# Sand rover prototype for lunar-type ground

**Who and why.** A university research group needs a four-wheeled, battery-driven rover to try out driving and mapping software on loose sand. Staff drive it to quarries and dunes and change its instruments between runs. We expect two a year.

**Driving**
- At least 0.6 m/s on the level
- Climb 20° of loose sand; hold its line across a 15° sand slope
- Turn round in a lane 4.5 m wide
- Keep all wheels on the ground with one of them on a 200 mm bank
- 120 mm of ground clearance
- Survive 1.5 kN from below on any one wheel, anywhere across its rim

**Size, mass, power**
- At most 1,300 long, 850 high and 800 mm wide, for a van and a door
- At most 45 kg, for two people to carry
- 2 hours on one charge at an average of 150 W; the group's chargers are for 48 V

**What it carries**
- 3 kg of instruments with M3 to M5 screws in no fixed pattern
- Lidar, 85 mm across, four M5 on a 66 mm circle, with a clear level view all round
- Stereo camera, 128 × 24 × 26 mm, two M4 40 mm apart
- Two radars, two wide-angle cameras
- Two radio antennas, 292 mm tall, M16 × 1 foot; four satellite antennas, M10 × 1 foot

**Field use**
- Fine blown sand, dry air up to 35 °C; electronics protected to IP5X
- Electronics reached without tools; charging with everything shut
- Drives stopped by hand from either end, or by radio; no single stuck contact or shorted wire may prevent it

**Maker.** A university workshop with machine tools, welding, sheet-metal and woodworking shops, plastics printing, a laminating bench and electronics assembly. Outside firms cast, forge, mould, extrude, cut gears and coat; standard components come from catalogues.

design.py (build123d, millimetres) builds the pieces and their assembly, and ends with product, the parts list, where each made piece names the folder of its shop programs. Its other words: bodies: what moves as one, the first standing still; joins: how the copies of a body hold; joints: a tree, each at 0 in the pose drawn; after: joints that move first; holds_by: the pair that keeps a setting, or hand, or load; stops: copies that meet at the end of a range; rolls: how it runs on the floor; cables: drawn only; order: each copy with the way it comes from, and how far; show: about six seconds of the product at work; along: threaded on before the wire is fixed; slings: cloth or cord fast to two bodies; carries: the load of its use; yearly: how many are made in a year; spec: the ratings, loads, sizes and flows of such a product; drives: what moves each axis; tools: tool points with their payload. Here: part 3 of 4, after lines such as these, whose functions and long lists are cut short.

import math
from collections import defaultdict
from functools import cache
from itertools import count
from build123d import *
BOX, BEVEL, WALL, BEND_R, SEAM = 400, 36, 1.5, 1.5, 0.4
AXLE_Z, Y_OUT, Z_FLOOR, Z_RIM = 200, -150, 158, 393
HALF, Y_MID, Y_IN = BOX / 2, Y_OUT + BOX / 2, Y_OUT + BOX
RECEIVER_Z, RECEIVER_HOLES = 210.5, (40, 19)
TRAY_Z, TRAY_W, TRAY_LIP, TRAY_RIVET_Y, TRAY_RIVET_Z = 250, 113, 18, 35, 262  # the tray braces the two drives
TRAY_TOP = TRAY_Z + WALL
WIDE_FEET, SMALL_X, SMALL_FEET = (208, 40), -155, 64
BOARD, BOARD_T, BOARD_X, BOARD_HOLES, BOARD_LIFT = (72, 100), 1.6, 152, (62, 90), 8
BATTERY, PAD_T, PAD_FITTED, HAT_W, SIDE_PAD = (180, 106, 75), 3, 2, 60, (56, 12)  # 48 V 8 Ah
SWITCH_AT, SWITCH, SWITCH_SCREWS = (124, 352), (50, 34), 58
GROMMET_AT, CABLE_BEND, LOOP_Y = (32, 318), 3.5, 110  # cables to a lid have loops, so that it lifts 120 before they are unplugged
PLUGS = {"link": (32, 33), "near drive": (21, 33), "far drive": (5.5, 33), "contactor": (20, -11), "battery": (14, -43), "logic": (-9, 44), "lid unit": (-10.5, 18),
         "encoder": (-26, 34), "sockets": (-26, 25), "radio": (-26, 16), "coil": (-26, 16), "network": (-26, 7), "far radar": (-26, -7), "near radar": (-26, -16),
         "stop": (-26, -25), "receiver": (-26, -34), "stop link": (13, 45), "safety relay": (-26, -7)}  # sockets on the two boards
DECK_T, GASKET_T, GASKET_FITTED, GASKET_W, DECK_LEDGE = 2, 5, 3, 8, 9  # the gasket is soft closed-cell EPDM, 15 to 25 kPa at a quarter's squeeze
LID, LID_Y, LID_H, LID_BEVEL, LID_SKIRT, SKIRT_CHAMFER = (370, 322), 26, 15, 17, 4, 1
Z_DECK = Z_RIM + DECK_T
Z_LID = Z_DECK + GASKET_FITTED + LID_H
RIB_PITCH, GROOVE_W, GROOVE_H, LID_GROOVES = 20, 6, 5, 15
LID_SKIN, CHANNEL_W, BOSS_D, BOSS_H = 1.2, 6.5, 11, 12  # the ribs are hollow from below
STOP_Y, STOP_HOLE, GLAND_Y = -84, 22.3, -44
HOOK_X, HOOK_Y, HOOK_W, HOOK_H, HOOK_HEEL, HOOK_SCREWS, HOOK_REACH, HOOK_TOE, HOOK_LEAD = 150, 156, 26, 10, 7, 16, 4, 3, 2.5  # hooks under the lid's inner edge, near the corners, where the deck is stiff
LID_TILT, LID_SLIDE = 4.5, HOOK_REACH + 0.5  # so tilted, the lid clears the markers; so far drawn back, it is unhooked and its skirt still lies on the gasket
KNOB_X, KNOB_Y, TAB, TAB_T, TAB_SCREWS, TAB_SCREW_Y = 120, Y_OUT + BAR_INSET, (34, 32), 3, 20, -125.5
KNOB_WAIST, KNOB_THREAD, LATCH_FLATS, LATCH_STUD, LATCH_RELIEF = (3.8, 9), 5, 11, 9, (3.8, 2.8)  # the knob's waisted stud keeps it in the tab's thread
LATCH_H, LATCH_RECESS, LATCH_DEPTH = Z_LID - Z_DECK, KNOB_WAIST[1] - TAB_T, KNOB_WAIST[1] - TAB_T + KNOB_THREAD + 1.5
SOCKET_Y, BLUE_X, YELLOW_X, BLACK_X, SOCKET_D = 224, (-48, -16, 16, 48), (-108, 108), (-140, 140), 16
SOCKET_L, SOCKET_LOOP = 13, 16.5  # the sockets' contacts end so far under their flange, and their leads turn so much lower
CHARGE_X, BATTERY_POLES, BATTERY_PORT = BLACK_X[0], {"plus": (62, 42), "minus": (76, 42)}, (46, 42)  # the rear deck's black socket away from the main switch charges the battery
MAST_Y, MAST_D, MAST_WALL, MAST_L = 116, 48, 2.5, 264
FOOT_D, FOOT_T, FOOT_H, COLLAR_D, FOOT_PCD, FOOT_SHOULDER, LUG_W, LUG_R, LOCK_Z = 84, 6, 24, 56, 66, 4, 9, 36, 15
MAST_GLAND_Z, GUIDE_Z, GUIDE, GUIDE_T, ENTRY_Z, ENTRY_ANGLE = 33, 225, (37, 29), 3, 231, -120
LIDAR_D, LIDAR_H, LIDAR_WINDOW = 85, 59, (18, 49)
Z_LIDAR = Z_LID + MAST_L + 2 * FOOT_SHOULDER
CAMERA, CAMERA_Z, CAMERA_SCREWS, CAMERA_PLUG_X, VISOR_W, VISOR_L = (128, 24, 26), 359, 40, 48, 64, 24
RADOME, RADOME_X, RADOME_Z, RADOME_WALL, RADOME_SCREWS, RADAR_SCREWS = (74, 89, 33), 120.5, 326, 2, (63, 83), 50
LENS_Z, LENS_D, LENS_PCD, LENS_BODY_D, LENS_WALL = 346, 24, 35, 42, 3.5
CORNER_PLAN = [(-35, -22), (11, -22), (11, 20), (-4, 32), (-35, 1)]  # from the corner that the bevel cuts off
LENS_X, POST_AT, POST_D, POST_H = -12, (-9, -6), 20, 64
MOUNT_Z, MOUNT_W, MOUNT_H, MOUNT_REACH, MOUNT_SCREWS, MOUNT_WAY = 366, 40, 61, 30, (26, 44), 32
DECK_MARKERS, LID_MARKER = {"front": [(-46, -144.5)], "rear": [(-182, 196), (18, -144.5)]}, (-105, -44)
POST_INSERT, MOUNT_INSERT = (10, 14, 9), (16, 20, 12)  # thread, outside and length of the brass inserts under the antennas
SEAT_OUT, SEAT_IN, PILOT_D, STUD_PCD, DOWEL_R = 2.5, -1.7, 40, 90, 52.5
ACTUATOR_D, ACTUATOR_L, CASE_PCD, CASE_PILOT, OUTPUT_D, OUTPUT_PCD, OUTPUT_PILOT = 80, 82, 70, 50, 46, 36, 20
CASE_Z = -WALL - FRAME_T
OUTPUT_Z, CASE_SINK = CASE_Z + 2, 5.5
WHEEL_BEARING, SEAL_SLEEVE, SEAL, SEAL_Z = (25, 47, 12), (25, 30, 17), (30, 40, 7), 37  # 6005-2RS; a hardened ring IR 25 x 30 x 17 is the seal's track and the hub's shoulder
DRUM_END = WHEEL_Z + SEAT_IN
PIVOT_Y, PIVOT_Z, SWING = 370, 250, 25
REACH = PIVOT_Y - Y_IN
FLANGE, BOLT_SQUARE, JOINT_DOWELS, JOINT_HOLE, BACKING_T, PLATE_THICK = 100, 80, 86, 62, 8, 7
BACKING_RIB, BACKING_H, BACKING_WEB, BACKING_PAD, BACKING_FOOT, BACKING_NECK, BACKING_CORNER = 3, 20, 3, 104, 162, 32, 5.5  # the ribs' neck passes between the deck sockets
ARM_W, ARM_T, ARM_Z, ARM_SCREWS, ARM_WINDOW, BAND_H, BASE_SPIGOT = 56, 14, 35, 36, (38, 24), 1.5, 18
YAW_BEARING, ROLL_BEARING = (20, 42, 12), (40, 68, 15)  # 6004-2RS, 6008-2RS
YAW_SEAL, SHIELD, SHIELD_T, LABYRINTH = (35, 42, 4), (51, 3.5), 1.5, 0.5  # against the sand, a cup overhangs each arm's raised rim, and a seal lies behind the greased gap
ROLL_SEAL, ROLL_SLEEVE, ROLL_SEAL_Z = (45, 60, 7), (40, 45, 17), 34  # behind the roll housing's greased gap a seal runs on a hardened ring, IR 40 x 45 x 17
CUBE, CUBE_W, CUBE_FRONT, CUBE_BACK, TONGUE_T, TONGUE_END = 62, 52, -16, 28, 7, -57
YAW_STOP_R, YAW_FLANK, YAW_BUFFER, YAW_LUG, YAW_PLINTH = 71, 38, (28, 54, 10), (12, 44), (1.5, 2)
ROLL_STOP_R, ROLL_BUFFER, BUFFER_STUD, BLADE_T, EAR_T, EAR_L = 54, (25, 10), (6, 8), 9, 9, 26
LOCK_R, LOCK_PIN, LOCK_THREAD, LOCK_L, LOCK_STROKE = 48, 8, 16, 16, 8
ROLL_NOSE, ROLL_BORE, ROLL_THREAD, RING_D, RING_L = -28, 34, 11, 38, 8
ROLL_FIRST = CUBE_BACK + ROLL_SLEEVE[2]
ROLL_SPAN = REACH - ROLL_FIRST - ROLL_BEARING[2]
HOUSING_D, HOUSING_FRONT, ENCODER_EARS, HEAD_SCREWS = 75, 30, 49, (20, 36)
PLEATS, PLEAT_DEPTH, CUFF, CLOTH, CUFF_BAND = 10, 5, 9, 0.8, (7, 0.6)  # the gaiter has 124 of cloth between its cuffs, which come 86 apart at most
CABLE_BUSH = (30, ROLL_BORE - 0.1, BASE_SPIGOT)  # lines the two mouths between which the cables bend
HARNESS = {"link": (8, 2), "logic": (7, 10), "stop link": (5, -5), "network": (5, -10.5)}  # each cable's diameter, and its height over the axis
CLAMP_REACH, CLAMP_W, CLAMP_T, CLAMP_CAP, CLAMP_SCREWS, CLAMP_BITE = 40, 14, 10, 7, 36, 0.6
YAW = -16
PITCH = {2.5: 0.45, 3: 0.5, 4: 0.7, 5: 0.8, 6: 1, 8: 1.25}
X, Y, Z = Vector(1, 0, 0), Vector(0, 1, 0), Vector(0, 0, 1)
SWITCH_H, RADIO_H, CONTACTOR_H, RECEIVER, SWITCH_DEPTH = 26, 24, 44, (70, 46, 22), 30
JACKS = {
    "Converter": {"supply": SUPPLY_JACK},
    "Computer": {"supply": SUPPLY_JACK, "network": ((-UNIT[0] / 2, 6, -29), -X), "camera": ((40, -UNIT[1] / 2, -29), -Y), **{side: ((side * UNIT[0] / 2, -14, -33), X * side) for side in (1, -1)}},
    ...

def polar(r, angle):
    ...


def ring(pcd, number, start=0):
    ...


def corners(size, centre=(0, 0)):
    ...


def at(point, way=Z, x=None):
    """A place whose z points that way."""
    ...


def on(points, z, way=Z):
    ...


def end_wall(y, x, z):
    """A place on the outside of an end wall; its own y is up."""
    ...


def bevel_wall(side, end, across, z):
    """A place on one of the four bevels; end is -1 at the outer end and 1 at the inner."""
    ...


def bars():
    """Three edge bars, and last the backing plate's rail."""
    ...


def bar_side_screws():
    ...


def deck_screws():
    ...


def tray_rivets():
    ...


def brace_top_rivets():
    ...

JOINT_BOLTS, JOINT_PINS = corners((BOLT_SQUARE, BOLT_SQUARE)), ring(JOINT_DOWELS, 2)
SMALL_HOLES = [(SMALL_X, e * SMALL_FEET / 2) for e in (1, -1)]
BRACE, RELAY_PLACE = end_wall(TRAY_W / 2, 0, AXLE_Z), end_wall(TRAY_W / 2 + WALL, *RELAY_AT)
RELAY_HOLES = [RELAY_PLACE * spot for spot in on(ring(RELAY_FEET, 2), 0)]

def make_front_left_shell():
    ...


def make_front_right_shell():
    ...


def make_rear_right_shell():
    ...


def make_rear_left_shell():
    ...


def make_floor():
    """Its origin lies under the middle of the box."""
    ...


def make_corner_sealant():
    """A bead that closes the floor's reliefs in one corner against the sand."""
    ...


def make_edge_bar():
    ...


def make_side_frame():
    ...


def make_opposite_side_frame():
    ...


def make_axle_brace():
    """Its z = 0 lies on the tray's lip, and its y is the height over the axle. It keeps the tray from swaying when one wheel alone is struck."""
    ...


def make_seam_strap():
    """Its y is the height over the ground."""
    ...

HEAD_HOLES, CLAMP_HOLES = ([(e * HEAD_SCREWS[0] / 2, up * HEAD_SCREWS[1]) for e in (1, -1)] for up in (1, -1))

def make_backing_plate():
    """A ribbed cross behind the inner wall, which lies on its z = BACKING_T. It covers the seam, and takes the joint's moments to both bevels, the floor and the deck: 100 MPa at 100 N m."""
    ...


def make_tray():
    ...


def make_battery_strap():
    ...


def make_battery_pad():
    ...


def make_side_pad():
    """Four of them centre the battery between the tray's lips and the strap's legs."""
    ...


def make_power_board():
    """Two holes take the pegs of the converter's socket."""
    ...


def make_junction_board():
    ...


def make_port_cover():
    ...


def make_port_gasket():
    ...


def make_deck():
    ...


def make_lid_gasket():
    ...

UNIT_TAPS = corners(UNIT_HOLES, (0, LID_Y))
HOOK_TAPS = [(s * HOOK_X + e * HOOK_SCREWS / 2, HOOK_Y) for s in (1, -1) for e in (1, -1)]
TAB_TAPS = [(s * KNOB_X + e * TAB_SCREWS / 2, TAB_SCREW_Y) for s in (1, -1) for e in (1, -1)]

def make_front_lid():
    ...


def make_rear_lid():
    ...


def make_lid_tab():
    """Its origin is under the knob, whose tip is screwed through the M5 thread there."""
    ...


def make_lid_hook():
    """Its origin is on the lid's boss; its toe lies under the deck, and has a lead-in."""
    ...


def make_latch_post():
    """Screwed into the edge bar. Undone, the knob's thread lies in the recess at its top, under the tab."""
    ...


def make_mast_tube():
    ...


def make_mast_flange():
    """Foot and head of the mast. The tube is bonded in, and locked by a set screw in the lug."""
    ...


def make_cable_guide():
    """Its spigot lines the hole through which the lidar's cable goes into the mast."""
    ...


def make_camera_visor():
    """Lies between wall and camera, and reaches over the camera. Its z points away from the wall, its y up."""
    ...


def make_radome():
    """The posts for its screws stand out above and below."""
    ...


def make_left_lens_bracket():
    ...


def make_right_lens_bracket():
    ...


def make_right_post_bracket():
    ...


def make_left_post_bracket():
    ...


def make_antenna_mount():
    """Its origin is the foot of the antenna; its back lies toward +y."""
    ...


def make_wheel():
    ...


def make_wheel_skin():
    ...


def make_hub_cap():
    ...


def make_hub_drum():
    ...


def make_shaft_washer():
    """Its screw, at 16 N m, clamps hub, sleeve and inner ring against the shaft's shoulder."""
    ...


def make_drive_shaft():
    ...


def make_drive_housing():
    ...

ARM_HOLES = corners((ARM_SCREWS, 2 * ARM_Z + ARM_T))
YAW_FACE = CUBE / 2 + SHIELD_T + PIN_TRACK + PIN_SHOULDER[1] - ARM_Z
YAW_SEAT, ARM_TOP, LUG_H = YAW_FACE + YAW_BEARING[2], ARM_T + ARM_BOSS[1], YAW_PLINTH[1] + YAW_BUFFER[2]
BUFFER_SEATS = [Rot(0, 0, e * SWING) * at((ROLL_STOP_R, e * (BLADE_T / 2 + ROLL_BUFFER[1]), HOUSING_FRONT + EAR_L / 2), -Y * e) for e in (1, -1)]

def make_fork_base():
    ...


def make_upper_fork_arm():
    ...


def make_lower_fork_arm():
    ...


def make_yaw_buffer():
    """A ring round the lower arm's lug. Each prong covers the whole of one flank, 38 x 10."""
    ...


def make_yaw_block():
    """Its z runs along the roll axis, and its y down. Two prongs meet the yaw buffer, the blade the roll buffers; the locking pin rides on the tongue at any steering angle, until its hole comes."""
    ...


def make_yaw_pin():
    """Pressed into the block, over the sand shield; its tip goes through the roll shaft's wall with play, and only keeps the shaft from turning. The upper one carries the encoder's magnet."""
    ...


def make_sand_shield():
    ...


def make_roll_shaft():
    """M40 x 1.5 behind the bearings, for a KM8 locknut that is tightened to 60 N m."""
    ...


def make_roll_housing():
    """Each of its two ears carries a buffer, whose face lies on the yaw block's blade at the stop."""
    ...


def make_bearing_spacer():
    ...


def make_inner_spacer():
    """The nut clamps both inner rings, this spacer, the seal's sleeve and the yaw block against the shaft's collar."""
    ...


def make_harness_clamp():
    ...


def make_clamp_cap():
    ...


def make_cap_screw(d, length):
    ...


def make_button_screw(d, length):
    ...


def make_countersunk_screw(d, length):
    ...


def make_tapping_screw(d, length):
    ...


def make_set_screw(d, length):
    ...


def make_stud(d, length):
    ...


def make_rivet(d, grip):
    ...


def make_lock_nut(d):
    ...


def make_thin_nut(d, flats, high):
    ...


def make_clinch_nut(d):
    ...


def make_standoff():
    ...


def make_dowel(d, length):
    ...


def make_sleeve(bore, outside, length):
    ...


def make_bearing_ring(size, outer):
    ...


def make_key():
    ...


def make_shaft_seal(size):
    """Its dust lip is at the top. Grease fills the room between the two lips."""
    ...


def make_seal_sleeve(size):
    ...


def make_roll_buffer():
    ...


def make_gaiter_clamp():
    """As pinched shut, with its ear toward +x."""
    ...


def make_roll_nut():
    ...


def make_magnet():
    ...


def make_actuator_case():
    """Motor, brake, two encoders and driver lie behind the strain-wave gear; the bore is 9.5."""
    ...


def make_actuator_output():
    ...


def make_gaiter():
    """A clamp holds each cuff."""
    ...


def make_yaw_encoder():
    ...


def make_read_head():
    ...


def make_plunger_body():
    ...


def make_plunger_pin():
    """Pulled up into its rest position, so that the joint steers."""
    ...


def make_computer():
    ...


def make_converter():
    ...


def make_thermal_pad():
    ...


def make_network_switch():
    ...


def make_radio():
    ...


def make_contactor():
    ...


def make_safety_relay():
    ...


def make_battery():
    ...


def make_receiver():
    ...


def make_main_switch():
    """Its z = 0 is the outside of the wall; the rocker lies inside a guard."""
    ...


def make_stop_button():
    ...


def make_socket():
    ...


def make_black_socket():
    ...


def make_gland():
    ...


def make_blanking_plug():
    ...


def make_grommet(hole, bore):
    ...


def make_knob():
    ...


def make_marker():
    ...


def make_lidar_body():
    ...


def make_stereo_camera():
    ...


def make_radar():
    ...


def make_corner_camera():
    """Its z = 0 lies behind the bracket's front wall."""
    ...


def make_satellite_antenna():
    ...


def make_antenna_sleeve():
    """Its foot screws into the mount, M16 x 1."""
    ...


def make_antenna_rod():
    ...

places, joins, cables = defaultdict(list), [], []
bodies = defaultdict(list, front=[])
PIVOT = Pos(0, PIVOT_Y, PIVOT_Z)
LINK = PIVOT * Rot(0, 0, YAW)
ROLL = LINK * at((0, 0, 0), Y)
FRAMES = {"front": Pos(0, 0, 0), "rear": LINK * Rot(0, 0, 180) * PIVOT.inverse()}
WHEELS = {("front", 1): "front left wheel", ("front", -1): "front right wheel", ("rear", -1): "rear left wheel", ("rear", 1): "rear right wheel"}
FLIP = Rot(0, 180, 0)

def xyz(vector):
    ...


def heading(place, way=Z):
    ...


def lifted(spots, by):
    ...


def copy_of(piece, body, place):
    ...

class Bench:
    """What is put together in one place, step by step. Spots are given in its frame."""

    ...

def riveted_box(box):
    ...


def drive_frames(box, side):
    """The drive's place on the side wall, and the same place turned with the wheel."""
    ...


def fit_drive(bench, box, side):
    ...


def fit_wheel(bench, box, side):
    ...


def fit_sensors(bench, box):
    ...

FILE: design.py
def fit_tray(bench, box):
    shelf = Bench(f"{box} tray", box, bench.frame)
    tray = shelf.put("Tray", Pos(0, 0, TRAY_Z))
    shelf.put("Clinch nut M4", *on(corners(WIDE_FEET) + SMALL_HOLES, TRAY_Z, -Z), press=tray)
    shelf.put("Standoff M3x8", *on(corners(BOARD_HOLES, (BOARD_X, 0)), TRAY_Z), way=-Z, press=tray)
    if box == "rear":
        shelf.put("Side pad", *[at((0, e * (TRAY_W / 2 - WALL), TRAY_Z + 11), -Y * e) for e in (1, -1)], travel=10, glue=tray)
    bench.take(shelf, Z * 150)
    bench.put("Rivet 4x7", *tray_rivets())
    bench.put("Rivet 3x3", *brace_top_rivets())
    if box == "rear":
        bench.put("Safety relay", RELAY_PLACE, way=Y, travel=200)
        bench.put("Button screw M4x8", *lifted(RELAY_HOLES, 2))


def fit_electrics(bench, box):
    front, board = box == "front", TRAY_Z + BOARD_LIFT
    bench.put("Junction board" if front else "Power board", Pos(BOARD_X, 0, board), travel=140)
    bench.put("Button screw M3x6", *on(corners(BOARD_HOLES, (BOARD_X, 0)), board + BOARD_T), travel=140)
    bench.put("Radio" if front else "Contactor", Pos(SMALL_X, 0, TRAY_TOP), travel=150)
    bench.put("Button screw M4x8", *on(SMALL_HOLES, TRAY_TOP + 2), travel=150)
    bench.put("Network switch" if front else "Battery", Pos(0, 0, TRAY_TOP), travel=150)
    if not front:
        hat = Bench("battery strap", box, bench.frame * Pos(0, 0, TRAY_TOP))
        strap = hat.put("Battery strap")
        hat.put("Battery pad", Pos(0, 0, BATTERY[2] + PAD_FITTED - PAD_T), way=-Z, travel=90, glue=strap)
        hat.put("Side pad", *[at((e * (BATTERY[0] / 2 + PAD_FITTED), 0, BATTERY[2] / 2), -X * e) for e in (1, -1)], travel=10, glue=strap)
        bench.take(hat, Z * 150)
    bench.put("Button screw M4x8", *on(corners(WIDE_FEET), TRAY_TOP + (2 if front else WALL)), travel=150)


def fit_mast(bench):
    foot, head = Pos(0, MAST_Y, Z_LID), Pos(0, MAST_Y, Z_LIDAR)
    lock = at((0, -LUG_R, LOCK_Z), -Y)
    flange = bench.put("Mast flange", foot)
    bench.put("Cap screw M5x16", *[foot * p for p in on(ring(FOOT_PCD, 4, 45), FOOT_T)], travel=40)
    mast = bench.put("Mast tube", foot * Pos(0, 0, FOOT_SHOULDER), glue=flange)
    bench.put("Cable guide", foot * Pos(0, 0, FOOT_SHOULDER + GUIDE_Z), way=Vector(polar(1, ENTRY_ANGLE)), glue=mast)
    bench.put("Cable gland", foot * at((0, -MAST_D / 2, FOOT_SHOULDER + MAST_GLAND_Z), -Y))
    top = Bench("lidar", "front", head)
    lidar = [copy_of("Lidar", "front", head), copy_of("Lidar window", "front", head * Pos(0, 0, LIDAR_WINDOW[0]))]
    top.steps.append({"put": lidar})
    joins.append([top.put("Mast flange", FLIP), mast, "glue"])
    top.put("Cap screw M5x16", *[FLIP * p for p in on(ring(FOOT_PCD, 4, 45), FOOT_T)], travel=40)
    top.put("Marker", Pos(0, 0, LIDAR_H), glue=lidar[0])
    bench.take(top, Z * 40)
    bench.put("Set screw M4x12", foot * lock, head * FLIP * lock)

def close_box(bench, box):
    front, boss = box == "front", Z_LID - BOSS_H
    bench.put("Edge bar", *bars()[:3])
    bench.put("Button screw M3x8", *bar_side_screws())
    top = Bench(f"{box} deck", box, bench.frame)
    deck = top.put("Deck", Pos(0, 0, Z_RIM))
    top.put("Lid gasket", Pos(0, 0, Z_DECK), glue=deck)
    for piece, row in (("Blue socket", BLUE_X), ("Yellow socket", YELLOW_X), ("Black socket", BLACK_X[1:]), ("Black socket" if front else "Charging socket", [CHARGE_X])):
        top.put(piece, *on([(x, SOCKET_Y) for x in row], Z_DECK))
        top.put("Socket nut", *on([(x, SOCKET_Y) for x in row], Z_RIM, -Z))
    bench.take(top, Z * 80)
    bench.put("Button screw M3x8", *deck_screws())
    bench.put("Latch post", *on([(e * KNOB_X, KNOB_Y) for e in (1, -1)], Z_DECK))
    bench.put("Marker", *on(DECK_MARKERS[box], Z_DECK), glue=deck)
    cover = Bench(f"{box} lid", box, bench.frame)
    lid_copy = cover.put(f"{box.capitalize()} lid", Pos(0, 0, Z_LID))
    cover.put("Stop button", Pos(0, STOP_Y, Z_LID), travel=40)
    cover.put("Stop button nut", at((0, STOP_Y, Z_LID - GROOVE_H - LID_SKIN), -Z), travel=40)
    cover.put("Cable gland" if front else "Blanking plug", Pos(0, GLAND_Y, Z_LID))
    cover.put("Lid tab", *on([(e * KNOB_X, KNOB_Y) for e in (1, -1)], Z_LID))
    cover.put("Countersunk screw M3x8", *on(TAB_TAPS, Z_LID + TAB_T))
    cover.put("Lid hook", *on([(e * HOOK_X, HOOK_Y) for e in (1, -1)], boss), way=-Z)
    cover.put("Button screw M4x16", *on(HOOK_TAPS, boss - HOOK_H, -Z))
    cover.put("Thermal pad", Pos(0, LID_Y, Z_LID - GROOVE_H - LID_SKIN - 1), way=-Z, glue=lid_copy)
    cover.put("Computer" if front else "Converter", Pos(0, LID_Y, boss), way=-Z)
    cover.put("Button screw M4x8", *on(UNIT_TAPS, boss - 2, -Z), travel=50)
    if front:
        fit_mast(cover)
    else:
        cover.put("Marker", Pos(*LID_MARKER, Z_LID), glue=lid_copy)
    hinge, tilt = bench.frame * Pos(0, LID_Y + LID[1] / 2 - DECK_LEDGE, Z_RIM), Rot(-LID_TILT, 0, 0)
    bench.take(cover, heading(tilt, Y * -LID_SLIDE), Z * 120, turn={"at": xyz(hinge.position), "axis": xyz(heading(hinge, -X)), "angle": LID_TILT})
    bench.put("Knob", *on([(e * KNOB_X, KNOB_Y) for e in (1, -1)], Z_LID + TAB_T))


def yaw_fork():
    bench = Bench("yaw fork", "link", LINK)
    block = bench.put("Yaw block", at((0, 0, 0), Y))
    shaft = bench.put("Roll shaft", at((0, 0, 0), Y), way=-Z, travel=200)
    bench.put("Cable bush", at((0, ROLL_NOSE, 0), Y), way=-Z, glue=shaft)
    bench.put("Roll seal sleeve", at((0, CUBE_BACK, 0), Y), travel=120)
    turns, pins = (Rot(0, 0, 0), FLIP), []
    for turn in turns:
        bench.put("Sand shield", turn * Pos(0, 0, CUBE / 2))
        pins.append(bench.put("Yaw pin", turn * Pos(0, 0, CUBE / 2 + SHIELD_T), press=block))
    bench.put("Magnet", Pos(0, 0, ARM_Z + YAW_SEAT - 3), glue=pins[0])
    sleeve = Bench("gaiter", "front", PIVOT)
    gaiter = sleeve.put("Gaiter")
    sleeve.put("Gaiter clamp", at((0, BASE_SPIGOT - REACH - CUFF / 2, 0), -Y), clamp=gaiter)
    sleeve.put("Gaiter clamp", Rot(0, 0, YAW) * at((0, ROLL_NOSE + CUFF / 2, 0), Y), body="link", clamp=gaiter)
    bench.take(sleeve, Y * -30)
    bench.body, bench.frame = "front", PIVOT
    for piece, turn, pin in zip(("Upper fork arm", "Lower fork arm"), turns, pins):
        # Each bearing is pressed into its arm by the outer ring, and slides onto the pin, wet with a retaining compound that a puller can part
        arm = Bench(piece.lower(), "front", PIVOT * turn * Pos(0, 0, ARM_Z))
        arm_copy = arm.put(piece)
        outer, inner = arm.pair("Yaw bearing outer ring", "Yaw bearing inner ring", [Pos(0, 0, YAW_FACE)], "link", way=-Z)
        joins.extend([[outer, arm_copy, "press"], [inner, pin, "glue"]])
        arm.put("Yaw seal", Pos(0, 0, YAW_FACE) * FLIP, press=arm_copy)
        if pin == pins[0]:
            arm.put("Yaw encoder", Pos(0, 0, ARM_TOP))
            arm.put("Button screw M3x8", *on(ring(ENCODER_EARS, 2), ARM_TOP + 2))
            arm.pair("Locking plunger", "Locking pin", [Pos(0, -LOCK_R, ARM_T)], "locking pin")
        else:
            arm.put("Yaw buffer", Pos(0, -YAW_STOP_R, -LUG_H), way=-Z, glue=arm_copy)
        bench.take(arm, heading(turn) * 40)
    bench.frame = end_wall(Y_IN, 0, PIVOT_Z)
    base = bench.put("Fork base", way=-Z)
    bench.put("Cable bush", way=-Z, glue=base)
    bench.put("Countersunk screw M6x20", *on(ARM_HOLES, 0, -Z))
    bench.put("Dowel 6x16", *on(JOINT_PINS, PLATE_THICK - 16), way=-Z, press=base)
    # The cuffs are bedded in adhesive sealant; their clamps are pinched shut from the side, once the base is on
    joins.extend([[gaiter, base, "glue"], [gaiter, shaft, "glue"]])
    return bench


def fit_roll_housing(bench):
    barrel = Bench("roll housing", "rear", ROLL)
    housing = barrel.put("Roll housing")
    for seat in BUFFER_SEATS:
        barrel.put("Roll buffer", seat, travel=BUFFER_STUD[1] + 2)
    barrel.put("Roll seal", Pos(0, 0, ROLL_SEAL_Z + ROLL_SEAL[2]) * FLIP, way=-Z, travel=REACH, press=housing)
    for z in (ROLL_FIRST, ROLL_FIRST + ROLL_SPAN):
        barrel.pair("Roll bearing outer ring", "Roll bearing inner ring", [Pos(0, 0, z)], "link", travel=REACH + 10 - z)
        if z == ROLL_FIRST:
            barrel.put("Bearing spacer", Pos(0, 0, z + ROLL_BEARING[2]), travel=80)
            barrel.put("Inner spacer", Pos(0, 0, z + ROLL_BEARING[2]), travel=80, body="link")
    barrel.put("Dowel 6x16", *on(JOINT_PINS, REACH - PLATE_THICK), press=housing)
    end = Bench("roll nut", "link", ROLL)
    end.take(barrel, Z * 130)
    end.put("Roll nut", Pos(0, 0, REACH))
    end.put("Encoder ring", Pos(0, 0, REACH + ROLL_THREAD), glue="Roll shaft-1")
    bench.steps += end.steps


def bolt_joint(bench, box):
    bolts = Bench(f"{box} bolts", box, FRAMES[box] * end_wall(Y_IN, 0, PIVOT_Z))
    bolts.put("Cap screw M8x30", *on(JOINT_BOLTS, -WALL - BACKING_T, -Z), travel=35 + BACKING_H)
    bench.steps += bolts.steps
    for x, y in JOINT_BOLTS:
        nut = copy_of("Lock nut M8", box, bolts.frame * Pos(x, y, PLATE_THICK))
        bench.steps.append({"put": [nut], "path": [xyz(heading(bolts.frame, move)) for move in (Z * 15, Y * 5 * y)]})


def fit_behind_joint(bench, box):
    plate = end_wall(Y_IN, 0, PIVOT_Z) * Pos(0, 0, -WALL - BACKING_T) * FLIP
    if box == "rear":
        bench.put("Read head", plate)
        bench.put("Cap screw M3x14", *[plate * p for p in on(HEAD_HOLES, 8)])
    bench.put("Harness clamp", plate)
    bench.put("Cap screw M3x10", *[plate * p for p in on(CLAMP_HOLES, 4)], travel=70)
    bench.put("Clamp cap", plate, way=X)
    bench.put("Tapping screw 3.5x16", *[plate * at((CLAMP_CAP, e * CLAMP_SCREWS / 2, CLAMP_REACH), X) for e in (1, -1)])


def bed_in_sealant(piece):
    """Joins each copy to the half shell that it lies on, or to both if it covers their seam."""
    for k, place in enumerate(places[piece], 1):
        box = next(box for box in FRAMES if f"{piece}-{k}" in bodies[box])
        x = (FRAMES[box].inverse() * place).position.X
        joins.extend([f"{piece}-{k}", shells[box, side], "glue"] for side in (1, -1) if side * x > -1)


shells, actuators, treads = {}, {}, {}
benches = {box: riveted_box(box) for box in FRAMES}
for box, bench in benches.items():
    for side in (1, -1):
        fit_drive(bench, box, side)
    fit_sensors(bench, box)
    fit_tray(bench, box)
rover = benches["front"]
rover.take(yaw_fork(), Y * 30)
bolt_joint(rover, "front")
fit_roll_housing(rover)
rover.take(benches["rear"], heading(LINK, Y) * 40)
bolt_joint(rover, "rear")
for box in FRAMES:
    rover.body, rover.frame = box, FRAMES[box]
    fit_behind_joint(rover, box)
    fit_electrics(rover, box)
    close_box(rover, box)
    for side in (1, -1):
        fit_wheel(rover, box, side)
for piece in ("Floor", "Seam strap", "Backing plate", "Deck", "Drive housing", "Fork base", "Roll housing", "Main switch", "Radome", "Antenna mount",
              "Left lens bracket", "Right lens bracket", "Left post bracket", "Right post bracket"):
    bed_in_sealant(piece)


# ---------------------------------------------------------------- cables
def cable(d, *legs, finish="black rubber"):
    """Each leg is (body, frame, corners of the way); the corners are rounded."""
    way = [(body, (frame * Pos(*point)).position) for body, frame, points in legs for point in points]
    spots = [(*way[0], way[1][1] - way[0][1])]
    for (_, before), (body, corner), (_, after) in zip(way, way[1:], way[2:]):
        come, go = (corner - before).normalized(), (after - corner).normalized()
        reach = CABLE_BEND * d * math.tan(math.radians(come.get_angle(go)) / 2)
        spots += [(body, corner - come * reach, come), (body, corner + go * reach, go)] if reach > 0.5 else [(body, corner, go)]
    spots.append((*way[-1], way[-1][1] - way[-2][1]))
    cables.append({"d": d, "finish": finish, "through": [[body, [round(v, 2) for v in point], xyz(go.normalized())] for body, point, go in spots]})


def within(box, *points):
    return box, FRAMES[box], points


def rise(plug, z, pole=(0, 0)):
    """From a socket on the board, or from one of its poles, straight up."""
    return [(BOARD_X + PLUGS[plug][0] + pole[0], PLUGS[plug][1] + pole[1], height) for height in (TRAY_Z + BOARD_LIFT + BOARD_T, z)]


def run(plug, z, y, *then):
    """From a socket on the board up to z, along the box to y, and on to other heights there."""
    return [*rise(plug, z), *[(BOARD_X + PLUGS[plug][0], y, height) for height in (z, *then)]]


def through_bevel(side, end, z, *depths):
    """Points on the axis of the hole in a bevel, so far inside it."""
    return [tuple((bevel_wall(side, end, 0, z) * Pos(0, 0, -depth)).position) for depth in depths]


def jack(box, unit, name, *reaches):
    """Points on the axis of a unit's socket in that box, so far out of it."""
    point, way = JACKS[unit][name]
    place = next(place for k, place in enumerate(places[unit], 1) if f"{unit}-{k}" in bodies[box])
    return [tuple((FRAMES[box].inverse() * place * Pos(way * reach + point)).position) for reach in reaches]


def over(box, unit, name, z):
    """From the height z straight down into a socket."""
    end = jack(box, unit, name, 0)[0]
    return [(*end[:2], z), end]


def from_socket(x, drop=SOCKET_LOOP):
    """From the contacts of a deck socket straight down."""
    return [(x, SOCKET_Y, Z_DECK - SOCKET_L - down) for down in (0, drop)]


def wire_box(box):
    motor, window = HALF + CASE_Z - ACTUATOR_L - 10, 76
    for side, plug, y, z in ((1, "near drive", 96, AXLE_Z + 8), (-1, "far drive", 84, AXLE_Z - 8)):
        cable(7, within(box, *run(plug, 300, y, z), (side * window, y, z), (side * window, 0, AXLE_Z + 22), (side * motor, 0, AXLE_Z + 22)), finish="orange rubber")
        post = (side * (HALF + POST_AT[0]), Y_OUT + POST_AT[1])
        cable(2.8, within(box, (*post, LENS_Z + POST_H - 8), (*post, LENS_Z + 2.5), *through_bevel(side, -1, LENS_Z + 2.5, -6, 14),
                          (side * 140, -128, LENS_Z), (side * 140, -128, 250), *jack(box, "Receiver", side, 45, 0)))
    turn, end = jack(box, "Computer" if box == "front" else "Converter", "supply", 30, 0)
    cable(6 if box == "front" else 8, within(box, *run("lid unit", end[2], LOOP_Y), (turn[0], LOOP_Y, end[2]), turn, end))
    cable(4, within(box, *run("stop", 305, STOP_Y), (0, STOP_Y, 305), (0, STOP_Y, Z_LID - 32)), finish="yellow rubber")
    turn, end = jack(box, "Receiver", "supply", 50, 0)
    cable(4, within(box, *run("receiver", 290, *turn[1:]), turn, end))
    row = [x for x in sorted(BLUE_X + YELLOW_X + BLACK_X, reverse=True) if box == "front" or x != CHARGE_X]
    first, turn = from_socket(row[0] + 3)
    cable(3.5, within(box, *run("sockets", 295, 165, turn[2]), (turn[0], 195, turn[2]), turn, first))
    for a, b in zip(row, row[1:]):
        cable(3.5, within(box, *from_socket(a - 3), *from_socket(b + 3)[::-1]))


def wire_front():
    box, entry = "front", lambda r, z: tuple(Vector(0, MAST_Y, z) + polar(r, ENTRY_ANGLE))
    guide, gland = Z_LID + FOOT_SHOULDER + ENTRY_Z, Z_LID + FOOT_SHOULDER + MAST_GLAND_Z
    cable(4, within(box, *jack(box, "Lidar", "network", 0, 22), entry(54, guide), entry(0, guide), entry(0, gland), (0, 55, gland),
                    (0, GLAND_Y, Z_LID + 26), (0, GLAND_Y, 350), (-35, -LOOP_Y, 350), (-90, -75, 350), *over(box, "Network switch", "lidar", 350)))
    out, down = jack(box, "Computer", "network", 0, 66), over(box, "Network switch", "computer", 335)
    cable(5, within(box, *out, (out[1][0], LOOP_Y, out[1][2]), (down[0][0], LOOP_Y, down[0][2]), *down), finish="blue rubber")
    cable(5, within(box, *over(box, "Radio", "network", 305)[::-1], *over(box, "Network switch", "radio", 305)), finish="blue rubber")
    cable(4, within(box, *rise("radio", 338), *over(box, "Radio", "supply", 338)))
    cable(4, within(box, *rise("network", 305), *over(box, "Network switch", "supply", 305)))
    cable(4, within(box, *jack(box, "Stereo camera", "computer", 0, 40), (105, -LOOP_Y, 372), (105, -50, 372), *jack(box, "Computer", "camera", 36, 0)))
    cable(4, within(box, *run("far radar", RADOME_Z, -95), (-RADOME_X, -95, RADOME_Z), (-RADOME_X, Y_OUT, RADOME_Z)))
    cable(4, within(box, *run("near radar", RADOME_Z - 10, -100), (RADOME_X, -125, RADOME_Z), (RADOME_X, Y_OUT, RADOME_Z)))
    for side in (1, -1):
        low, way, down = LENS_Z - 2.5, MOUNT_Z - MOUNT_WAY, over(box, "Radio", side, 315)
        cable(3, within(box, (side * (HALF + LENS_X), Y_OUT + CORNER_PLAN[0][1] + LENS_WALL + 7, low), *through_bevel(side, -1, low, -8.5, 70), (side * 165, -45, 355), *jack(box, "Computer", side, 111, 0)))
        cable(2.8, within(box, *through_bevel(side, 1, MOUNT_Z - 10, -MOUNT_REACH), *through_bevel(side, 1, way, -MOUNT_REACH, 45), (down[0][0], 140, way), *down))
    encoder, (x, z) = PIVOT_Z + ARM_Z + ARM_TOP + 7, GROMMET_AT
    cable(4, within(box, *run("encoder", 285, 190), (x, 190, z), (x, Y_IN + 25, z), (32, 310, encoder), (32, PIVOT_Y, encoder), (14, PIVOT_Y, encoder)))


def wire_rear():
    box, top = "rear", TRAY_TOP + BATTERY[2] + 6
    plus, minus = BATTERY_POLES.values()
    cable(6, within(box, (*plus, top), (*plus, 360), *jack(box, "Main switch", "battery", 68, 0)), finish="red rubber")
    cable(6, within(box, *rise("battery", 356, (3.6, 0)), *jack(box, "Main switch", "board", 68, 0)), finish="red rubber")
    cable(6, within(box, *rise("battery", 356, (-3.6, 0)), (*minus, 356), (*minus, top)))
    start, turn = from_socket(CHARGE_X, 26)
    cable(5, within(box, start, turn, (CHARGE_X, 135, turn[2]), (BATTERY_PORT[0], 135, turn[2]), (*BATTERY_PORT, turn[2]), (*BATTERY_PORT, top)))
    for e in (1, -1):
        z, plug = 342 + e * 4, rise("contactor", 342 + e * 4, (0, e * 3.6))
        cable(5, within(box, *plug, (plug[0][0] + 10, -66, z), (SMALL_X, -66, z), (SMALL_X, e * 11, z), (SMALL_X, e * 11, TRAY_TOP + CONTACTOR_H + 8)), finish="red rubber")
    down = over(box, "Contactor", "coil", 326)
    cable(4, within(box, *run("coil", 326, -72), (down[0][0], -72, 326), *down))
    down = over(box, "Safety relay", "board", 310)
    cable(6, within(box, *rise("safety relay", 310), (106, 20, 310), (106, *down[0][1:]), *down), finish="yellow rubber")
    cable(4, within(box, *run("encoder", 285, 190), (0, 190, 285), (0, Y_IN - WALL - BACKING_T - 8, 285)))


def wire_joint():
    """Four cables lie over each other in the yaw axis, so that steering bends them and doesn't stretch them."""
    def cross(name, front, rear, finish):
        d, up = HARNESS[name]
        clamp = (0, Y_IN - WALL - BACKING_T - CLAMP_REACH + CLAMP_W, PIVOT_Z + up)
        cable(d, within("front", *front, clamp, (0, Y_IN + BASE_SPIGOT, PIVOT_Z + up)), ("link", LINK, [(0, y, up) for y in (ROLL_NOSE - 14, ROLL_NOSE + 30, REACH - 30)]),
              within("rear", clamp, *rear[::-1]), finish=finish)

    middle, high, low, lowest = (PIVOT_Z + up for d, up in HARNESS.values())
    for name, z, y, level, finish in (("link", 322, 150, middle, "orange rubber"), ("logic", 318, 135, high, "grey rubber"), ("stop link", 332, 120, low, "yellow rubber")):
        way = [*run(name, z, y, level), (0, y, level)]
        cross(name, way, way, finish)
    cross("network", [*over("front", "Network switch", "rear", 305)[::-1], (0, 105, 305), (0, 105, lowest)],
          [*jack("rear", "Receiver", "network", 0, 230), (0, 135, lowest)], "blue rubber")


for box in FRAMES:
    wire_box(box)
wire_front()
wire_rear()
wire_joint()

if __name__ == "__main__":
    assembly = Compound(children=[
        *[place * make_front_left_shell() for place in places["Front left shell"]],  # Front left shell
        *[place * make_front_right_shell() for place in places["Front right shell"]],  # Front right shell
        *[place * make_rear_left_shell() for place in places["Rear left shell"]],  # Rear left shell
        *[place * make_rear_right_shell() for place in places["Rear right shell"]],  # Rear right shell
        *[place * make_floor() for place in places["Floor"]],  # Floor
        *[place * make_deck() for place in places["Deck"]],  # Deck
        *[place * make_tray() for place in places["Tray"]],  # Tray
        *[place * make_battery_strap() for place in places["Battery strap"]],  # Battery strap
        *[place * make_seam_strap() for place in places["Seam strap"]],  # Seam strap
        *[place * make_side_frame() for place in places["Side frame"]],  # Side frame
        *[place * make_opposite_side_frame() for place in places["Opposite side frame"]],  # Opposite side frame
        *[place * make_axle_brace() for place in places["Axle brace"]],  # Axle brace
        *[place * make_port_cover() for place in places["Port cover"]],  # Port cover
        *[place * make_lid_tab() for place in places["Lid tab"]],  # Lid tab
        *[place * make_lid_hook() for place in places["Lid hook"]],  # Lid hook
        *[place * make_wheel_skin() for place in places["Wheel skin"]],  # Wheel skin
        *[place * make_camera_visor() for place in places["Camera visor"]],  # Camera visor
        *[place * make_wheel() for place in places["Wheel"]],  # Wheel
        *[place * make_hub_drum() for place in places["Hub drum"]],  # Hub drum
        *[place * make_hub_cap() for place in places["Hub cap"]],  # Hub cap
        *[place * make_drive_housing() for place in places["Drive housing"]],  # Drive housing
        *[place * make_edge_bar() for place in places["Edge bar"]],  # Edge bar
        *[place * make_backing_plate() for place in places["Backing plate"]],  # Backing plate
        *[place * make_front_lid() for place in places["Front lid"]],  # Front lid
        *[place * make_rear_lid() for place in places["Rear lid"]],  # Rear lid
        *[place * make_mast_tube() for place in places["Mast tube"]],  # Mast tube
        *[place * make_mast_flange() for place in places["Mast flange"]],  # Mast flange
        *[place * make_bearing_spacer() for place in places["Bearing spacer"]],  # Bearing spacer
        *[place * make_inner_spacer() for place in places["Inner spacer"]],  # Inner spacer
        *[place * make_drive_shaft() for place in places["Drive shaft"]],  # Drive shaft
        *[place * make_fork_base() for place in places["Fork base"]],  # Fork base
        *[place * make_upper_fork_arm() for place in places["Upper fork arm"]],  # Upper fork arm
        *[place * make_lower_fork_arm() for place in places["Lower fork arm"]],  # Lower fork arm
        *[place * make_yaw_block() for place in places["Yaw block"]],  # Yaw block
        *[place * make_roll_housing() for place in places["Roll housing"]],  # Roll housing
        *[place * make_roll_shaft() for place in places["Roll shaft"]],  # Roll shaft
        *[place * make_yaw_pin() for place in places["Yaw pin"]],  # Yaw pin
        *[place * make_sand_shield() for place in places["Sand shield"]],  # Sand shield
        *[place * make_yaw_buffer() for place in places["Yaw buffer"]],  # Yaw buffer
        *[place * make_shaft_washer() for place in places["Shaft washer"]],  # Shaft washer
        *[place * make_latch_post() for place in places["Latch post"]],  # Latch post
        *[place * make_radome() for place in places["Radome"]],  # Radome
        *[place * make_left_lens_bracket() for place in places["Left lens bracket"]],  # Left lens bracket
        *[place * make_right_lens_bracket() for place in places["Right lens bracket"]],  # Right lens bracket
        *[place * make_left_post_bracket() for place in places["Left post bracket"]],  # Left post bracket
        *[place * make_right_post_bracket() for place in places["Right post bracket"]],  # Right post bracket
        *[place * make_antenna_mount() for place in places["Antenna mount"]],  # Antenna mount
        *[place * make_harness_clamp() for place in places["Harness clamp"]],  # Harness clamp
        *[place * make_clamp_cap() for place in places["Clamp cap"]],  # Clamp cap
        *[place * make_cable_guide() for place in places["Cable guide"]],  # Cable guide
        *[place * make_lid_gasket() for place in places["Lid gasket"]],  # Lid gasket
        *[place * make_port_gasket() for place in places["Port gasket"]],  # Port gasket
        *[place * make_battery_pad() for place in places["Battery pad"]],  # Battery pad
        *[place * make_side_pad() for place in places["Side pad"]],  # Side pad
        *[place * make_power_board() for place in places["Power board"]],  # Power board
        *[place * make_junction_board() for place in places["Junction board"]],  # Junction board
        *[place * make_clinch_nut(3) for place in places["Clinch nut M3"]],  # Clinch nut M3
        *[place * make_rivet(3, 4.5) for place in places["Rivet 3x4.5"]],  # Rivet 3x4.5
        *[place * make_rivet(3, 5.5) for place in places["Rivet 3x5.5"]],  # Rivet 3x5.5
        *[place * make_rivet(3, 3) for place in places["Rivet 3x3"]],  # Rivet 3x3
        *[place * make_rivet(3, 3.5) for place in places["Rivet 3x3.5"]],  # Rivet 3x3.5
        *[place * make_button_screw(4, 8) for place in places["Button screw M4x8"]],  # Button screw M4x8
        *[place * make_button_screw(4, 10) for place in places["Button screw M4x10"]],  # Button screw M4x10
        *[place * make_button_screw(4, 16) for place in places["Button screw M4x16"]],  # Button screw M4x16
        *[place * make_cap_screw(5, 16) for place in places["Cap screw M5x16"]],  # Cap screw M5x16
        *[place * make_cap_screw(4, 12) for place in places["Cap screw M4x12"]],  # Cap screw M4x12
        *[place * make_cap_screw(4, 20) for place in places["Cap screw M4x20"]],  # Cap screw M4x20
        *[place * make_button_screw(4, 10) for place in places["Receiver screw M4x10"]],  # Receiver screw M4x10
        *[place * make_button_screw(2.5, 8) for place in places["Button screw M2.5x8"]],  # Button screw M2.5x8
        *[place * make_tapping_screw(3.5, 13) for place in places["Tapping screw 3.5x13"]],  # Tapping screw 3.5x13
        *[place * make_button_screw(3, 8) for place in places["Button screw M3x8"]],  # Button screw M3x8
        *[place * make_button_screw(3, 6) for place in places["Button screw M3x6"]],  # Button screw M3x6
        *[place * make_clinch_nut(4) for place in places["Clinch nut M4"]],  # Clinch nut M4
        *[place * make_standoff() for place in places["Standoff M3x8"]],  # Standoff M3x8
        *[place * make_rivet(4, 7) for place in places["Rivet 4x7"]],  # Rivet 4x7
        *[place * make_countersunk_screw(6, 20) for place in places["Countersunk screw M6x20"]],  # Countersunk screw M6x20
        *[place * make_dowel(6, 16) for place in places["Dowel 6x16"]],  # Dowel 6x16
        *[place * make_cap_screw(8, 30) for place in places["Cap screw M8x30"]],  # Cap screw M8x30
        *[place * make_lock_nut(8) for place in places["Lock nut M8"]],  # Lock nut M8
        *[place * make_countersunk_screw(3, 8) for place in places["Countersunk screw M3x8"]],  # Countersunk screw M3x8
        *[place * make_set_screw(4, 12) for place in places["Set screw M4x12"]],  # Set screw M4x12
        *[place * make_button_screw(8, 20) for place in places["Button screw M8x20"]],  # Button screw M8x20
        *[place * make_dowel(5, 12) for place in places["Dowel 5x12"]],  # Dowel 5x12
        *[place * make_stud(6, 40) for place in places["Stud M6x40"]],  # Stud M6x40
        *[place * make_lock_nut(6) for place in places["Lock nut M6"]],  # Lock nut M6
        *[place * make_cap_screw(3, 10) for place in places["Cap screw M3x10"]],  # Cap screw M3x10
        *[place * make_tapping_screw(3.5, 16) for place in places["Tapping screw 3.5x16"]],  # Tapping screw 3.5x16
        *[place * make_cap_screw(3, 14) for place in places["Cap screw M3x14"]],  # Cap screw M3x14
        *[place * make_bearing_ring(WHEEL_BEARING, True) for place in places["Wheel bearing outer ring"]],  # Wheel bearing outer ring
        *[place * make_bearing_ring(WHEEL_BEARING, False) for place in places["Wheel bearing inner ring"]],  # Wheel bearing inner ring
        *[place * make_bearing_ring(YAW_BEARING, True) for place in places["Yaw bearing outer ring"]],  # Yaw bearing outer ring
        *[place * make_bearing_ring(YAW_BEARING, False) for place in places["Yaw bearing inner ring"]],  # Yaw bearing inner ring
        *[place * make_magnet() for place in places["Magnet"]],  # Magnet
        *[place * make_bearing_ring(ROLL_BEARING, True) for place in places["Roll bearing outer ring"]],  # Roll bearing outer ring
        *[place * make_bearing_ring(ROLL_BEARING, False) for place in places["Roll bearing inner ring"]],  # Roll bearing inner ring
        *[place * make_roll_nut() for place in places["Roll nut"]],  # Roll nut
        *[place * make_key() for place in places["Key"]],  # Key
        *[place * make_seal_sleeve(SEAL_SLEEVE) for place in places["Seal sleeve"]],  # Seal sleeve
        *[place * make_seal_sleeve(ROLL_SLEEVE) for place in places["Roll seal sleeve"]],  # Roll seal sleeve
        *[place * make_shaft_seal(SEAL) for place in places["Shaft seal"]],  # Shaft seal
        *[place * make_shaft_seal(YAW_SEAL) for place in places["Yaw seal"]],  # Yaw seal
        *[place * make_shaft_seal(ROLL_SEAL) for place in places["Roll seal"]],  # Roll seal
        *[place * make_corner_sealant() for place in places["Corner sealant"]],  # Corner sealant
        *[place * make_roll_buffer() for place in places["Roll buffer"]],  # Roll buffer
        *[place * make_sleeve(*CABLE_BUSH) for place in places["Cable bush"]],  # Cable bush
        *[place * make_gaiter() for place in places["Gaiter"]],  # Gaiter
        *[place * make_gaiter_clamp() for place in places["Gaiter clamp"]],  # Gaiter clamp
        *[place * make_actuator_case() for place in places["Actuator case"]],  # Actuator case
        *[place * make_actuator_output() for place in places["Actuator output"]],  # Actuator output
        *[place * make_plunger_body() for place in places["Locking plunger"]],  # Locking plunger
        *[place * make_plunger_pin() for place in places["Locking pin"]],  # Locking pin
        *[place * make_yaw_encoder() for place in places["Yaw encoder"]],  # Yaw encoder
        *[place * make_sleeve(RING_D + 0.05, 54, 7) for place in places["Encoder ring"]],  # Encoder ring
        *[place * make_read_head() for place in places["Read head"]],  # Read head
        *[place * make_battery() for place in places["Battery"]],  # Battery
        *[place * make_main_switch() for place in places["Main switch"]],  # Main switch
        *[place * make_contactor() for place in places["Contactor"]],  # Contactor
        *[place * make_safety_relay() for place in places["Safety relay"]],  # Safety relay
        *[place * make_converter() for place in places["Converter"]],  # Converter
        *[place * make_computer() for place in places["Computer"]],  # Computer
        *[place * make_thermal_pad() for place in places["Thermal pad"]],  # Thermal pad
        *[place * make_network_switch() for place in places["Network switch"]],  # Network switch
        *[place * make_radio() for place in places["Radio"]],  # Radio
        *[place * make_receiver() for place in places["Receiver"]],  # Receiver
        *[place * make_sleeve(*POST_INSERT) for place in places["Insert M10x1"]],  # Insert M10x1
        *[place * make_sleeve(*MOUNT_INSERT) for place in places["Insert M16x1"]],  # Insert M16x1
        *[place * make_satellite_antenna() for place in places["Satellite antenna"]],  # Satellite antenna
        *[place * make_antenna_sleeve() for place in places["Antenna sleeve"]],  # Antenna sleeve
        *[place * make_antenna_rod() for place in places["Antenna rod"]],  # Antenna rod
        *[place * make_lidar_body() for place in places["Lidar"]],  # Lidar
        *[place * make_sleeve(LIDAR_D - 6, LIDAR_D, LIDAR_WINDOW[1] - LIDAR_WINDOW[0]) for place in places["Lidar window"]],  # Lidar window

        *[place * make_stereo_camera() for place in places["Stereo camera"]],  # Stereo camera
        *[place * make_corner_camera() for place in places["Corner camera"]],  # Corner camera
        *[place * make_radar() for place in places["Radar"]],  # Radar
        *[place * make_stop_button() for place in places["Stop button"]],  # Stop button
        *[place * make_thin_nut(22, 26, 3) for place in places["Stop button nut"]],  # Stop button nut
        *[place * make_socket() for place in places["Blue socket"]],  # Blue socket
        *[place * make_socket() for place in places["Yellow socket"]],  # Yellow socket
        *[place * make_black_socket() for place in places["Black socket"]],  # Black socket
        *[place * make_black_socket() for place in places["Charging socket"]],  # Charging socket
        *[place * make_thin_nut(SOCKET_D, 19, 3) for place in places["Socket nut"]],  # Socket nut
        *[place * make_gland() for place in places["Cable gland"]],  # Cable gland
        *[place * make_blanking_plug() for place in places["Blanking plug"]],  # Blanking plug
        *[place * make_grommet(8, 4.4) for place in places["Small grommet"]],  # Small grommet
        *[place * make_grommet(12, 9) for place in places["Grommet"]],  # Grommet
        *[place * make_knob() for place in places["Knob"]],  # Knob
        *[place * make_marker() for place in places["Marker"]],  # Marker
    ])


# ---------------------------------------------------------------- what the pieces are
def made(material, finish, *names):
    return {name: {"folder": name.lower().replace(" ", "_"), "material": material, "finish": finish} for name in names}


def bought(name, finish, material, grams, *threads):
    return {"bought": name, "finish": finish, "material": material, "grams": grams, **({"threads": [t for row in threads for t in row]} if threads else {})}


def inside(points, d, z0, z1, pitch=None, male=False):
    return [{"male": male, "d": d, "pitch": pitch or PITCH[d], "from": xyz((x, y, z0)), "to": xyz((x, y, z1))} for x, y in points]


def outside(d, length, pitch=None):
    return inside(CENTRE, d, 0, -length, pitch, True)


CENTRE = [(0, 0)]
STANDARDS = {"Cap screw": "ISO4762", "Button screw": "ISO7380", "Receiver screw": "ISO7380", "Countersunk screw": "ISO10642", "Set screw": "ISO4026", "Tapping screw": "TAPPING", "Stud": "ROD",
             "Rivet": "RIVET", "Lock nut": "ISO7040", "Clinch nut": "CLINCH", "Standoff": "STANDOFF", "Dowel": "ISO2338"}
ACTUATOR = "wheel actuator, 80 mm: brushless motor 48 V 250 W, 101:1 strain wave gear, brake, two encoders, CAN driver with safe torque off"
LIDAR, ANTENNA, PLUNGER = "lidar, 360 degrees, 85 mm, 10 W over Ethernet", "rod antenna 2.4 GHz, M16 x 1 foot", "indexing plunger M16 x 1.5, hardened pin 8, stroke 8, with rest position"
SOCKET = "panel socket M16 x 1 with cap, IP67, 12 V 3 A and CAN"
pieces = {
    **made("aluminium 5052-H32", "#c2b79c aluminium", "Front left shell", "Front right shell", "Rear left shell", "Rear right shell", "Floor", "Deck"),
    **made("aluminium 5052-H32", "aluminium", "Tray", "Battery strap", "Seam strap", "Side frame", "Opposite side frame", "Axle brace", "Port cover", "Lid tab", "Wheel skin", "Camera visor"),
    **made("aluminium 6061-T6", "aluminium", "Wheel", "Hub drum", "Hub cap", "Drive housing", "Edge bar", "Backing plate", "Front lid", "Rear lid", "Mast tube", "Mast flange", "Lid hook",
           "Bearing spacer", "Inner spacer", "Latch post", "Sand shield"),
    **made("aluminium 7075-T6", "aluminium", "Drive shaft", "Shaft washer", "Fork base", "Upper fork arm", "Lower fork arm", "Yaw block", "Roll housing", "Roll shaft"),
    **made("stainless steel 303", "stainless steel", "Yaw pin"),
    **made("PA12", "black plastic", "Radome", "Left lens bracket", "Right lens bracket", "Left post bracket", "Right post bracket", "Antenna mount", "Harness clamp", "Clamp cap"),
    **made("PA12", "#a81e22 plastic", "Cable guide"),
    **made("foam", "black rubber", "Lid gasket", "Battery pad", "Side pad"),
    **made("rubber", "black rubber", "Port gasket"),
    **made("rubber", "#c8501e rubber", "Yaw buffer"),  # cast polyurethane sheet, 90 Shore A
    **made("FR4", "green plastic", "Power board", "Junction board"),
    **{name: {"bought": f"{STANDARDS[kind]} {size}", "finish": {"Rivet": "aluminium", "Receiver screw": "blackened steel"}.get(kind, "stainless steel")}
       for name in places for kind, _, size in [name.rpartition(" ")] if kind in STANDARDS},
    **{f"{name} bearing {part} ring": {"bought": f"BEARING {size}"} for name, size in (("Wheel", 6005), ("Yaw", 6004)) for part in ("outer", "inner")},
    "Magnet": {"bought": "MAGNET 6x3"},  # magnetised across its diameter
    "Roll bearing outer ring": bought("sealed ball bearing 6008-2RS, 40 x 68 x 15", "steel", "steel", 120),
    "Roll bearing inner ring": bought("sealed ball bearing 6008-2RS, 40 x 68 x 15", "steel", "steel", 70),
    "Roll nut": bought("locknut KM8, M40 x 1.5", "steel", "steel", 85, inside(CENTRE, 40, 0, 9, 1.5)),
    "Key": bought("parallel key DIN 6885 A 8 x 7 x 28", "steel", "steel", 11.5),
    "Seal sleeve": bought("inner ring IR 25 x 30 x 17, hardened 60 HRC, ground without lead for a shaft seal", "steel", "bearing steel 100Cr6", 28),
    "Shaft seal": bought("shaft seal with dust lip 30 x 40 x 7, NBR", "black rubber", "rubber NBR", 7),
    "Roll seal sleeve": bought("inner ring IR 40 x 45 x 17, hardened 60 HRC, ground without lead for a shaft seal", "steel", "bearing steel 100Cr6", 43),
    "Roll seal": bought("shaft seal with dust lip 45 x 60 x 7, NBR", "black rubber", "rubber NBR", 14),
    "Yaw seal": bought("shaft seal with dust lip 35 x 42 x 4, NBR", "black rubber", "rubber NBR", 3),
    "Corner sealant": bought("polyurethane seam sealant, from a cartridge", "grey rubber", "rubber", 1.5),
    "Roll buffer": bought("polyurethane stop buffer 25 x 10, 90 Shore A, with stud M6 x 8", "#c8501e rubber", "rubber", 13, outside(*BUFFER_STUD)),
    "Cable bush": bought("nylon cable bush 30 x 34 x 18", "black plastic", "PA6", 4),
    "Gaiter": {**bought("pleated gaiter of coated fabric, cuffs 40, ten pleats, 30 to 110 long", "black fabric", "fabric", 17), "flexible": True},
    "Gaiter clamp": {**bought("stepless ear clamp 7 x 0.6, for 39.3 to 42.5", "stainless steel", "stainless steel 304", 5), "flexible": True},
    "Actuator case": bought(ACTUATOR, "black paint", "aluminium", 980, inside(ring(CASE_PCD, 6), 4, CASE_Z, CASE_Z - 10)),
    "Actuator output": bought(ACTUATOR, "steel", "steel", 140, inside(ring(OUTPUT_PCD, 6), 4, OUTPUT_Z, OUTPUT_Z - 9)),
    "Locking plunger": bought(PLUNGER, "blackened steel", "steel", 36, outside(LOCK_THREAD, LOCK_L - 1, 1.5)),
    "Locking pin": bought(PLUNGER, "black plastic", "steel", 24),
    "Yaw encoder": bought("absolute magnetic angle sensor, 12 V, CAN, IP67", "black plastic", "PA6", 20),
    "Encoder ring": bought("magnet ring for an absolute encoder, 38 x 54 x 7", "blackened steel", "steel", 45),
    "Read head": bought("read head of an absolute ring encoder, 12 V, CAN", "black plastic", "PA6", 8),
    "Battery": bought("lithium battery pack 48 V 8 Ah, 40 A, with protection board, thermistor and fused charging port", "blue plastic", "PVC", 2200),
    "Main switch": bought("rocker switch and circuit breaker 80 V 40 A, single pole, sealed", "black plastic", "PA6", 90, inside(ring(SWITCH_SCREWS, 2), 3, -WALL, -WALL - 9)),
    "Contactor": bought("contactor 60 V 50 A, coil 12 V 2 W, with a closing auxiliary contact and an opening mirror contact", "black plastic", "PA6", 140),
    "Safety relay": bought("safety relay 12 V 2 W, two channels with cross-short detection, feedback loop, two force-guided outputs 2 A", "yellow plastic", "PA6", 110),
    "Converter": bought("DC converter 48 V to 12 V, 150 W", "aluminium", "aluminium", 280),
    "Computer": bought("fanless computer 12 V 25 W, with CAN, USB and Ethernet", "black paint", "aluminium", 450),
    "Thermal pad": bought("thermal pad 100 x 66 x 1, 5 W/mK", "grey rubber", "silicone", 18),
    "Network switch": bought("Ethernet switch, 5 ports, with power over Ethernet, 12 V 5 W", "dark grey paint", "aluminium", 260),
    "Radio": bought("radio 2.4 GHz with two stop contacts, 12 V 5 W", "dark grey paint", "aluminium", 90),
    "Receiver": bought("satellite and inertial navigation unit, two antennas, 12 V 2 W", "red paint", "aluminium", 75, inside(corners(RECEIVER_HOLES), 4, 0, 9)),
    "Insert M10x1": bought("knurled threaded insert M10 x 1, 14 x 9", "brass", "brass", 6, inside(CENTRE, 10, POST_INSERT[2], 0, 1)),
    "Insert M16x1": bought("knurled threaded insert M16 x 1, 20 x 12", "brass", "brass", 11, inside(CENTRE, 16, MOUNT_INSERT[2], 0, 1)),
    "Satellite antenna": bought("helical satellite antenna, M10 x 1 foot", "black plastic", "ABS", 25, outside(10, 8, 1)),
    "Antenna sleeve": bought(ANTENNA, "aluminium", "aluminium", 40, outside(16, 10, 1)),
    "Antenna rod": bought(ANTENNA, "black plastic", "PC", 40),
    "Lidar": bought(LIDAR, "aluminium", "aluminium", 400, inside(ring(FOOT_PCD, 4, 45), 5, 0, 12)),
    "Lidar window": bought(LIDAR, "black plastic", "PC", 30),
    "Stereo camera": bought("stereo depth camera, USB, 3 W", "black paint", "aluminium", 115, inside(ring(CAMERA_SCREWS, 2), 4, 0, 9)),
    "Corner camera": bought("wide-angle camera, USB, 1 W", "aluminium", "aluminium", 28, inside(ring(LENS_PCD, 4), 2.5, 0, -6)),
    "Radar": bought("radar module 77 GHz, 12 V 3 W, CAN", "dark grey plastic", "PBT-GF30", 70, inside(ring(RADAR_SCREWS, 2, 90), 3, 0, 9)),
    "Stop button": bought("latching stop button, 22 mm, two positively opening contacts, 24 V 3 A", "#c8202a plastic", "PA6", 35, outside(22, 16, 1)),
    "Stop button nut": bought("panel nut M22 x 1", "black plastic", "PA6", 2, inside(CENTRE, 22, 0, 3, 1)),
    "Blue socket": bought(SOCKET, "#1c58c8 plastic", "PA6", 12, outside(SOCKET_D, 9, 1)),
    "Yellow socket": bought(SOCKET, "#e6b41e plastic", "PA6", 12, outside(SOCKET_D, 9, 1)),
    "Black socket": bought(SOCKET, "black plastic", "PA6", 10, outside(SOCKET_D, 9, 1)),
    "Charging socket": bought("panel socket M16 x 1 with cap, IP67, 60 V 5 A, two poles, keyed for the charger only", "black plastic", "PA6", 10, outside(SOCKET_D, 9, 1)),
    "Socket nut": bought("panel nut M16 x 1", "black plastic", "PA6", 1, inside(CENTRE, SOCKET_D, 0, 3, 1)),
    "Cable gland": bought("cable gland M8, nickel-plated, for 3 to 5 mm", "chrome", "brass", 7, outside(8, 6)),
    "Blanking plug": bought("blanking plug M8 with a flat head", "black plastic", "PA6", 1, outside(8, 6)),
    "Small grommet": bought("grommet for a hole of 8 in sheet of 1.5", "black rubber", "rubber EPDM", 0.3),
    "Grommet": bought("grommet for a hole of 12 in sheet of 1.5", "black rubber", "rubber EPDM", 0.5),
    "Knob": bought("captive star knob 30 with waisted stud M5 x 14", "black plastic", "PA6", 12, inside(CENTRE, 5, -KNOB_WAIST[1], -KNOB_WAIST[1] - KNOB_THREAD, male=True)),
    "Marker": bought("tracking ball 18 on a self-adhesive foot", "grey plastic", "ABS", 3),
}
# Screws, studs and the roll nut go in with medium threadlocker, except where they have a nylon nut or cut into plastic.
pieces["Cap screw M4x12"]["finish"] = "blackened steel"  # class 12.9, so that the output flange holds 89 N m by friction
pieces["Hub drum"]["threads"] = inside(ring(STUD_PCD, 4), 6, DRUM_END, DRUM_END - 14)
pieces["Latch post"]["threads"] = outside(5, LATCH_STUD) + inside(CENTRE, 5, LATCH_H - LATCH_RECESS, LATCH_H - LATCH_DEPTH)
pieces["Mast tube"]["threads"] = [{"male": False, "d": 8, "pitch": PITCH[8], "from": [0, -MAST_D / 2, MAST_GLAND_Z], "to": [0, 2 * MAST_WALL - MAST_D / 2, MAST_GLAND_Z]}]
STRAIGHT = -YAW

product = {
    "name": "Two-body sand rover with weaving wheels",
    "yearly": 2,
    "pieces": pieces,
    "bodies": dict(bodies),
    "joins": joins,
    "joints": [
        {"name": "yaw", "type": "hinge", "on": "front", "moves": "link", "at": xyz(PIVOT.position), "axis": [0, 0, 1], "range": [STRAIGHT - SWING, STRAIGHT + SWING], "holds_by": "load"},
        {"name": "twist", "type": "hinge", "on": "link", "moves": "rear", "at": xyz(PIVOT.position), "axis": xyz(heading(ROLL)), "range": [-SWING, SWING], "holds_by": "load"},
        {"name": "yaw lock", "type": "slide", "on": "front", "moves": "locking pin", "at": xyz(places["Locking pin"][0].position), "axis": [0, 0, -1], "range": [0, LOCK_STROKE], "after": {"yaw": STRAIGHT},
         "holds_by": ["Locking plunger-1", "Locking pin-1"]},
        *[{"name": wheel, "type": "hinge", "on": box, "moves": wheel, "at": xyz(drive_frames(box, side)[0].position), "axis": xyz(heading(FRAMES[box], X if box == "front" else -X))}
          for (box, side), wheel in WHEELS.items()],
    ],
    "stops": [{"joint": "yaw", "at": STRAIGHT + e * SWING, "between": ["Yaw block-1", "Yaw buffer-1"]} for e in (1, -1)]
    + [{"joint": "twist", "at": e * SWING, "between": ["Yaw block-1", f"Roll buffer-{k}"]} for k, e in enumerate((-1, 1), 1)]
    + [{"joint": "yaw lock", "at": LOCK_STROKE, "between": ["Locking pin-1", "Locking plunger-1"]}],
    "slings": [["Gaiter-1", "front", "link"]],
    "drives": [{"joint": wheel, "by": pair, "rated": 49, "peak": 66, "speed": 210, "brake": True} for wheel, pair in actuators.items()],
    "tools": [{"on": "Rear lid-1", "at": xyz((FRAMES["rear"] * Pos(0, LID_Y, Z_LID)).position), "payload_kg": 3}],
    "rolls": {"along": [0, -1, 0], "wheels": [[wheel, copy] for wheel, copy in treads.items()]},
